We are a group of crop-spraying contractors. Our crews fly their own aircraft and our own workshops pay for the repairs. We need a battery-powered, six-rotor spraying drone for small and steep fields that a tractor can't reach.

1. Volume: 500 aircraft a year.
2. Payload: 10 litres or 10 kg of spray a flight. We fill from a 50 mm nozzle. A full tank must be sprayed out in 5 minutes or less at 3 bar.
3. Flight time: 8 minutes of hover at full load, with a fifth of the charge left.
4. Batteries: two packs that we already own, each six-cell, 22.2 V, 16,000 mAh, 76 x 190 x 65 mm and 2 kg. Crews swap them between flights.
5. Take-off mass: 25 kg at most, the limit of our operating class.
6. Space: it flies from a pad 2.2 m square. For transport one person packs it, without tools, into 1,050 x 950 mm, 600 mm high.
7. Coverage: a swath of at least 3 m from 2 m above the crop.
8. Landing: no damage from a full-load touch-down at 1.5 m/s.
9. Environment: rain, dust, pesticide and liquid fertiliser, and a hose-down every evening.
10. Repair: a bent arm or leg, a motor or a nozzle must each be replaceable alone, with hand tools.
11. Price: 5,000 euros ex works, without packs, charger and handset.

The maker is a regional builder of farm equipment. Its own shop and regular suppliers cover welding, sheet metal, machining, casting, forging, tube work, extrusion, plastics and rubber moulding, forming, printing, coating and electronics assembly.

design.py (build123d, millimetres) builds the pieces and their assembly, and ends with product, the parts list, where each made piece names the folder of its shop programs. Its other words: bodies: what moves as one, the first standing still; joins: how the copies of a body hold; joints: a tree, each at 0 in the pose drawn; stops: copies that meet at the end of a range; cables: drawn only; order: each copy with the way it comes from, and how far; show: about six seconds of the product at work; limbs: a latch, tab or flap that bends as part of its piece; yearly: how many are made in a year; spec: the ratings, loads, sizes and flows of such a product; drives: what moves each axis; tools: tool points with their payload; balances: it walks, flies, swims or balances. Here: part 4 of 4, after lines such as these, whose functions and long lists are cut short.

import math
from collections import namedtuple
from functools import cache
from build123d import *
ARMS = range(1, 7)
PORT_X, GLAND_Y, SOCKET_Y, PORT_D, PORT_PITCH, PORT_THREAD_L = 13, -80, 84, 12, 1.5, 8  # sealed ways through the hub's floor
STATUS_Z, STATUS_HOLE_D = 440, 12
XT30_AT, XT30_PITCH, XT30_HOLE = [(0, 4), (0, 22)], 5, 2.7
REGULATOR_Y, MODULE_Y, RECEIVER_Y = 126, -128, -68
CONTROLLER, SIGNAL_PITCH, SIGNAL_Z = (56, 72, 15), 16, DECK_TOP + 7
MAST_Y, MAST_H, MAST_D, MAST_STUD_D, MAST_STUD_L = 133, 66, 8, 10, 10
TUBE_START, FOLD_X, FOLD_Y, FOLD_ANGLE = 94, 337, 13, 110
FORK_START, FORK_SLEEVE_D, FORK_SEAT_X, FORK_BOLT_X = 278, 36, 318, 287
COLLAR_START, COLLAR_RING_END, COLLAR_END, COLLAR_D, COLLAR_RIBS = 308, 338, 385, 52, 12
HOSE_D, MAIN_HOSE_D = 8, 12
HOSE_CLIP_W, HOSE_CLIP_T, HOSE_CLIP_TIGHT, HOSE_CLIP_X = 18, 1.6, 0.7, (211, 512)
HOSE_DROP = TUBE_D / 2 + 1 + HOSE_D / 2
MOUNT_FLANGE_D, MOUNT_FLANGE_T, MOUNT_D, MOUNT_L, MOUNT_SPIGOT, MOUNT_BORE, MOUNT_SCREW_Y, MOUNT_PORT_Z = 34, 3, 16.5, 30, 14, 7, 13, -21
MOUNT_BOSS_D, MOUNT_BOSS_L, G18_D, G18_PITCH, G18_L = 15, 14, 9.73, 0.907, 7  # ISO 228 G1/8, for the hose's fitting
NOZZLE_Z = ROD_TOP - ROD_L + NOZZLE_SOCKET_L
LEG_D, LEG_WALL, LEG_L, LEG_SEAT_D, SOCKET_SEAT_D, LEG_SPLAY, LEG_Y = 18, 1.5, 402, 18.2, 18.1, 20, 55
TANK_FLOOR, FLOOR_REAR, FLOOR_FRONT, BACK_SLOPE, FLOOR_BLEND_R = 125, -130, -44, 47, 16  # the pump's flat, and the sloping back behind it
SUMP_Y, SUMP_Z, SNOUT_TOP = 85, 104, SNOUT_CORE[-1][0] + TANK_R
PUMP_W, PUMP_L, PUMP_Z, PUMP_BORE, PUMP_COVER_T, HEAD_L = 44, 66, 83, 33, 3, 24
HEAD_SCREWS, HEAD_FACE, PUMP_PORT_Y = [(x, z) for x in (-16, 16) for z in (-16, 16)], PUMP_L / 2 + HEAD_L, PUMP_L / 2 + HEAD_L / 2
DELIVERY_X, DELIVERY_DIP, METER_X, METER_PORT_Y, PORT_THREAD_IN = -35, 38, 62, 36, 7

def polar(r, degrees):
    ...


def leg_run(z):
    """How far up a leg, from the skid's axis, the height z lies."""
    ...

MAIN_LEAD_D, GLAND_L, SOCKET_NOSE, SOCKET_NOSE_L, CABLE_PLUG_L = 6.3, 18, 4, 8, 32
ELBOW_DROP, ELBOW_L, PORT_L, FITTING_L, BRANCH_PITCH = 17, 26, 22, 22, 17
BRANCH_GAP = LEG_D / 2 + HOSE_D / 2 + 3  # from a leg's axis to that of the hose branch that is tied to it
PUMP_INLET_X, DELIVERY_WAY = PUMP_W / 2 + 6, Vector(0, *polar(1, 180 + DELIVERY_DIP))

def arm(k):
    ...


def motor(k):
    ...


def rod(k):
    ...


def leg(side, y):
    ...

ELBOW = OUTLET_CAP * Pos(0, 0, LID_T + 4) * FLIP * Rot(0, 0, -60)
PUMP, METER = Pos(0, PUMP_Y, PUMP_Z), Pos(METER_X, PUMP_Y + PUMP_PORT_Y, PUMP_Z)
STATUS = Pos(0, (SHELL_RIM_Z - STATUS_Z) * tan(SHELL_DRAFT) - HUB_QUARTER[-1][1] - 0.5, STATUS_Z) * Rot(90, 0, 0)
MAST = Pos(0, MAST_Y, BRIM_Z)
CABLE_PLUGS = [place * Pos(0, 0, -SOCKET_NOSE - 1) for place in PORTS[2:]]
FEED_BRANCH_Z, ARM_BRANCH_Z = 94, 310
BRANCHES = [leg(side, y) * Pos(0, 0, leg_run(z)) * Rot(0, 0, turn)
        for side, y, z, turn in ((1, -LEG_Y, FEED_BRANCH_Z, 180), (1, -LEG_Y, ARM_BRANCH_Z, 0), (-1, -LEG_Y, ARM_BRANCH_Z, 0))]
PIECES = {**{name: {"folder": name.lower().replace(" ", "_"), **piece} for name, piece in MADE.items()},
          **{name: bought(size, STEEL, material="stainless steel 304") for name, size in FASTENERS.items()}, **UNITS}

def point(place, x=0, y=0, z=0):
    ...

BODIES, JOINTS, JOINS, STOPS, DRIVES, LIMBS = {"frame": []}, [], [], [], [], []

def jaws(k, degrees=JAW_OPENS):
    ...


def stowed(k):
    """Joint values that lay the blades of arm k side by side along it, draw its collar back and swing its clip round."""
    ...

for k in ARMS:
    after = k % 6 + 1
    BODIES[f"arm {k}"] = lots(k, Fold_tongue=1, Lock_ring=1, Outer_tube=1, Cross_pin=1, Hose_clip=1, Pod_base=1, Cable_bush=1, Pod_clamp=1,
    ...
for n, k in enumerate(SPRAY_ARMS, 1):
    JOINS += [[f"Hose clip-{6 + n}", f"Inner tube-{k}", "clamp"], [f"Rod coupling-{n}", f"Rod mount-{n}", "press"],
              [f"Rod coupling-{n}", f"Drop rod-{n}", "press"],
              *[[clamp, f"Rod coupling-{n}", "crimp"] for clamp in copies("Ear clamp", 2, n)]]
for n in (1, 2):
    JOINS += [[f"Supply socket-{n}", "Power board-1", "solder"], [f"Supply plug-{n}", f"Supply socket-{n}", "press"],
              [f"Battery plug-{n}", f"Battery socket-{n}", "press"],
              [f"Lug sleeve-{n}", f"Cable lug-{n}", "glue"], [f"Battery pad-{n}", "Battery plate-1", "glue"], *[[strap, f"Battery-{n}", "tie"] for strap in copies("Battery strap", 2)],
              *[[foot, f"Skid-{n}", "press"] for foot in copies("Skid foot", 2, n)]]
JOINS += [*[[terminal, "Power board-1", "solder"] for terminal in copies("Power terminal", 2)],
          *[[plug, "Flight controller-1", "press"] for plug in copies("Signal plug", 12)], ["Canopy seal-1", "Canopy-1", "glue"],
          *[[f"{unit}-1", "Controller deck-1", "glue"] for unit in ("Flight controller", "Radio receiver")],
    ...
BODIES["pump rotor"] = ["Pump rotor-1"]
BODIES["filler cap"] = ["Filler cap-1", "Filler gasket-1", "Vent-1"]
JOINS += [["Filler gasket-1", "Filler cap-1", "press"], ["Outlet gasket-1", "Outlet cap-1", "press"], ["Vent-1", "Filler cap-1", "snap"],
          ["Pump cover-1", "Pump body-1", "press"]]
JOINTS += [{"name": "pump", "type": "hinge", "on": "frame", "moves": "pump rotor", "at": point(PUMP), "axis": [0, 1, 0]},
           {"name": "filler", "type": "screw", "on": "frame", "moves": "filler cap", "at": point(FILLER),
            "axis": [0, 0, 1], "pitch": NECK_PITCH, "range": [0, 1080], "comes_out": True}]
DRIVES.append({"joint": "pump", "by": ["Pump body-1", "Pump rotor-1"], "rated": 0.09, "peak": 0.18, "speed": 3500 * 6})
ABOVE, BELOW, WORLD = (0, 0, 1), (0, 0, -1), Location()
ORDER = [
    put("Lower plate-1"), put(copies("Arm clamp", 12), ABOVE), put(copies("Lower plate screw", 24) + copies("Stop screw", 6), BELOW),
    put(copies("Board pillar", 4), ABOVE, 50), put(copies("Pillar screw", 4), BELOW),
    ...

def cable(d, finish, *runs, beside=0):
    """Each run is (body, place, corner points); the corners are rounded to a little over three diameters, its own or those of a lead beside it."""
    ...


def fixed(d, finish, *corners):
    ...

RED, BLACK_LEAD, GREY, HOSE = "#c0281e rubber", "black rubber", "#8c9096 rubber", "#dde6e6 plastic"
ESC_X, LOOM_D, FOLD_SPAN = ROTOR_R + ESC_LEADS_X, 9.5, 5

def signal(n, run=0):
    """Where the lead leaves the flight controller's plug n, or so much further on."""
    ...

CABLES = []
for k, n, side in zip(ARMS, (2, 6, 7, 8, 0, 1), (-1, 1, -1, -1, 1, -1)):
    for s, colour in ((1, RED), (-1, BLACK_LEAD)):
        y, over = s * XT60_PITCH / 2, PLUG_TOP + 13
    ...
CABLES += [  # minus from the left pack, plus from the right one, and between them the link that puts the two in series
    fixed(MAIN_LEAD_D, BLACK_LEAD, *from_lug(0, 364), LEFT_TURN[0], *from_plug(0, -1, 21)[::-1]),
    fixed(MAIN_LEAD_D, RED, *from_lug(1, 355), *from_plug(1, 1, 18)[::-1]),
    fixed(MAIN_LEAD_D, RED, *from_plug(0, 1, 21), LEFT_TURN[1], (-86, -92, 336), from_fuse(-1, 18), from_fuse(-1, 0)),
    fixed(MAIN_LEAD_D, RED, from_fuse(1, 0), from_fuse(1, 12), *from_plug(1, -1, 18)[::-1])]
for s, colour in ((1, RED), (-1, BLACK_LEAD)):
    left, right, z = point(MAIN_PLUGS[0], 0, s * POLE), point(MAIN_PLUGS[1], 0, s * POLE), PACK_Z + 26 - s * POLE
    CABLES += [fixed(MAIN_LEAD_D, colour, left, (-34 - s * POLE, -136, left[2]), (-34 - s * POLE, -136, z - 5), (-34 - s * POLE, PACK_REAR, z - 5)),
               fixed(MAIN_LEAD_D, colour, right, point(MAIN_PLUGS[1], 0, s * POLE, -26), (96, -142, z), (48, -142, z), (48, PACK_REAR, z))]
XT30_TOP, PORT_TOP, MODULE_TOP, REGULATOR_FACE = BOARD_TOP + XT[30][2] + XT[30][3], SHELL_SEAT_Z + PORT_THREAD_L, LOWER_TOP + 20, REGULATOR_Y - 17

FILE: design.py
for x, colour in ((2.5, RED), (-2.5, BLACK_LEAD)):
    (_, rear), (_, front) = XT30_AT
    CABLES += [fixed(2.2, colour, (x, rear, XT30_TOP), (x, rear, 446), (x, MODULE_Y + 6, 446), (x, MODULE_Y + 6, MODULE_TOP)),
               fixed(2.2, colour, (x, front, XT30_TOP), (x, front, 446), (x, 72, 446), (x, 92, 422), (x, REGULATOR_FACE, 422)),
               fixed(2.2, colour, (PORT_X + x, REGULATOR_FACE, 424), (PORT_X + x, SOCKET_Y + 2, 424), (PORT_X + x, SOCKET_Y + 2, PORT_TOP))]
CABLES += [
    fixed(2.2, GREY, signal(11), (19, -78, SIGNAL_Z), (19, -78, 443), (10, MODULE_Y + 6, 443), (10, MODULE_Y + 6, MODULE_TOP)),
    fixed(2, GREY, signal(9), (-19, -78, SIGNAL_Z), (-19, -78, 443), (-9, -132, STATUS_Z), point(STATUS, z=-14), point(STATUS, z=-6)),
    fixed(2.5, GREY, signal(10), (0, RECEIVER_Y + 19, SIGNAL_Z)),
    *[fixed(2, GREY, signal(n), (x, 70, SIGNAL_Z), (x, SOCKET_Y - 3, 440), (x, SOCKET_Y - 3, PORT_TOP)) for n, x in ((3, PORT_X), (5, -PORT_X))],
    fixed(2.5, GREY, signal(4), signal(4, 10), (0, 72, SIGNAL_Z + 3), (26, 84, 465), (-22, 98, 461), (0, 112, 460), (0, 112, 439), (0, MAST_Y, 439), point(MAST, z=MAST_H)),
    fixed(3, GREY, point(CABLE_PLUGS[0], z=-CABLE_PLUG_L), (-PORT_X, SOCKET_Y, 345), (70, 50, 335), (100, 20, 300), (148, 10, 254), (171, 14, 180), (156, 18, 143),
          (104, 0, 114), point(METER, 30, 8, 6), point(METER, 16, 4, 6)),
    fixed(4, BLACK_LEAD, point(CABLE_PLUGS[1], z=-CABLE_PLUG_L), (PORT_X, SOCKET_Y, 350), (86, -20, 338), (88, -80, 290), (146, -104, 252),
          (172, -116, 184), (167, -120, 164), (136, -126, 151), (100, -130, 137), (72, -146, 138), (42, -158, 142), (12, -159, 138), (-7, -149, 129),
          (-7, -129, 118), point(PUMP, 0, 8 - PUMP_L / 2, PUMP_W / 2))]

RIGHT_REAR, LEFT_REAR = leg(1, -LEG_Y), leg(-1, -LEG_Y)
LOW_RUN, HIGH_RUN = leg_run(FEED_BRANCH_Z), leg_run(ARM_BRANCH_Z)


def delivery(run):
    """Along the pump's outlet, so far beyond its mouth."""
    return point(PUMP, *(Vector(DELIVERY_X, PUMP_PORT_Y) + DELIVERY_WAY * (PORT_L + run)))


CABLES += [  # from the sump to the meter, from the pump across to the right leg, and from there up to each side's branch
    fixed(MAIN_HOSE_D, HOSE, *[point(ELBOW, ELBOW_L + run, 0, -ELBOW_DROP) for run in (0, 12)], *[point(METER, 0, METER_PORT_Y + run) for run in (19, 0)]),
    fixed(MAIN_HOSE_D, HOSE, delivery(0), delivery(44), (66, -96, 50), point(BRANCHES[0], 72), point(BRANCHES[0], BRANCH_GAP + PORT_L + 6)),
    cable(HOSE_D, HOSE, ("frame", RIGHT_REAR, [(-BRANCH_GAP, 0, LOW_RUN + PORT_L), (-BRANCH_GAP, 0, LOW_RUN + 30),
                                               *[(*polar(19, 180 + 45 * i), LOW_RUN + 30 + 20 * i) for i in (1, 2, 3, 4)],
                                               (19, 0, HIGH_RUN - 50), (BRANCH_GAP, 0, HIGH_RUN - 32), (BRANCH_GAP, 0, HIGH_RUN - PORT_L)])),
    fixed(HOSE_D, HOSE, *[point(RIGHT_REAR, -BRANCH_GAP, BRANCH_PITCH, LOW_RUN + z) for z in (PORT_L, 34)],
          point(RIGHT_REAR, 2, 21, 145), point(RIGHT_REAR, 2, 21, 262), (120, -6, 264), (120, 86, 262), (-120, 86, 262), (-120, 28, 262),
          point(LEFT_REAR, 14, -42, HIGH_RUN - 56), point(LEFT_REAR, BRANCH_GAP, 0, HIGH_RUN - 50), point(LEFT_REAR, BRANCH_GAP, 0, HIGH_RUN - PORT_L))]


def outlet(branch, side, run):
    return [point(BRANCHES[branch], BRANCH_GAP, side * BRANCH_PITCH / 2, z) for z in (PORT_L, run)]


HOSE_STARTS = {  # from a branch to under the arm's root
    3: [*outlet(2, -1, 56), (-152, 0, 386)], 4: [*outlet(2, 1, 40), (-82, -142, 388)],
    5: [*outlet(1, -1, 56), (118, -118, 372), (82, -142, 388)], 6: [*outlet(1, 1, 56), (152, 0, 386)]}
for k, start in HOSE_STARTS.items():
    low, (near, far) = -COLLAR_D / 2 - HOSE_D / 2 - 2, HOSE_CLIP_X
    inner = [point(arm(k), x, 0, z) for x, z in ((near - 26, -HOSE_DROP), (near + 22, -HOSE_DROP), (FORK_START - 4, low), (FOLD_X - FOLD_SPAN - 10, low))]
    outer = [point(arm(k), x, 0, z) for x, z in ((FOLD_X + FOLD_SPAN + 10, low), (far - 60, low), (far - 14, -HOSE_DROP), (far + 50, -HOSE_DROP))]
    CABLES.append(cable(HOSE_D, HOSE, ("frame", WORLD, start + inner),
                        (f"arm {k}", WORLD, outer + [point(rod(k), -MOUNT_BOSS_L - FITTING_L - x, 0, MOUNT_PORT_Z) for x in (45, 0)])))


# The spray's way between the hoses: tank to outlet elbow, meter and pump, and one rod, arm 6's, from its fitting to its tip
FLOWS = [{"of": "water", "bar": bar, "in": start, "out": end, "bore": bore} for bar, start, end, bore in [
    (0.02, [0, SUMP_Y, TANK_FLOOR + 20], point(ELBOW, ELBOW_L - 2, 0, -ELBOW_DROP), 6),
    (4, point(METER, 0, METER_PORT_Y - 2), delivery(-2), 5),
    (4, point(rod(6), 2 - MOUNT_BOSS_L - FITTING_L, 0, MOUNT_PORT_Z), point(rod(6), 0, 0, NOZZLE_Z - 47), 3)]]


def all_arms(values):
    return {name: value for k in ARMS for name, value in values(k).items()}


product = {
    "name": "Agricultural spraying hexacopter, 10 L",
    "yearly": 500,
    "pieces": PIECES, "bodies": BODIES, "joins": JOINS, "joints": JOINTS, "stops": STOPS, "limbs": LIMBS, "drives": DRIVES, "order": ORDER,
    "tools": [{"on": "Tank-1", "at": [0, 25, 190], "payload_kg": 10}],
    "balances": True,
    # Rails. 44.4 V, 80 A in hover, 115 A at the motors' rated torque and 270 A for seconds at full throttle: two 6S packs, each through its own 150 A plug
    #   (300 A for 10 s), put in series by a link between the plugs; two 8 AWG silicone leads, held in glands, go to the M6 terminals of the power board.
    #   The packs have their own protection, the link between them a slow 250 A fuse, each arm an 80 A fuse on the power board and each XT30 socket a 3 A fuse.
    #   Unplugging either pack cuts every drive; there is no stop button, and the motors are disarmed by radio.
    #   If the radio link is lost, the flight controller lands the aircraft and stops the motors by itself.
    # 12 V, 6 A: the pump regulator, from an XT30 socket. 5 V, 3 A: the power module, from the other; it feeds the flight controller, and through it all small loads.
    # Motors 1 to 6, 55 A each at the peak: an 80 A controller in each pod, set to that limit; XT60 and a 12 AWG pair inside the arm, a plugged signal lead from the flight controller,
    #   three phase leads on bullets. No brake or encoder. Any motor may reach its peak; the flight controller's throttle ceiling holds the six together to 270 A.
    # Pump, 4 A: its own speed controller; a four-core lead, plugged into the hub's floor, brings 12 V from the regulator and the flight controller's PWM signal.
    # Flow meter: a lead to the socket beside the pump's, and on to the flight controller. Receiver, antenna and status light: one plugged lead each to the flight controller.
    "cables": CABLES,
    "show": [
        {"move": {**all_arms(stowed), **all_arms(jaws)}, "seconds": 0.8},
        {"move": all_arms(lambda k: {f"fold {k}": FOLD_ANGLE}), "seconds": 1.2},
        {"move": all_arms(lambda k: {f"fold {k}": 0}), "seconds": 1.2},
        {"move": all_arms(lambda k: dict.fromkeys({**stowed(k), **jaws(k)}, 0)), "seconds": 0.8},
        {"move": {**all_arms(lambda k: {f"rotor {k}": 2160 if k % 2 else -2160}), "pump": 2160}, "seconds": 3, "steady": True}],
    "spec": {"grams": 14500,
             "volts": 44.4, "watts": 3500, "flows": FLOWS,
             "loads": [{"on": "Motor stator-6", "newtons": 118, "way": [0, 0, 1], "at": point(motor(6))},  # a rotor's peak thrust
                       {"on": "Tank-1", "newtons": 100, "way": [0, 0, -1]}]}}
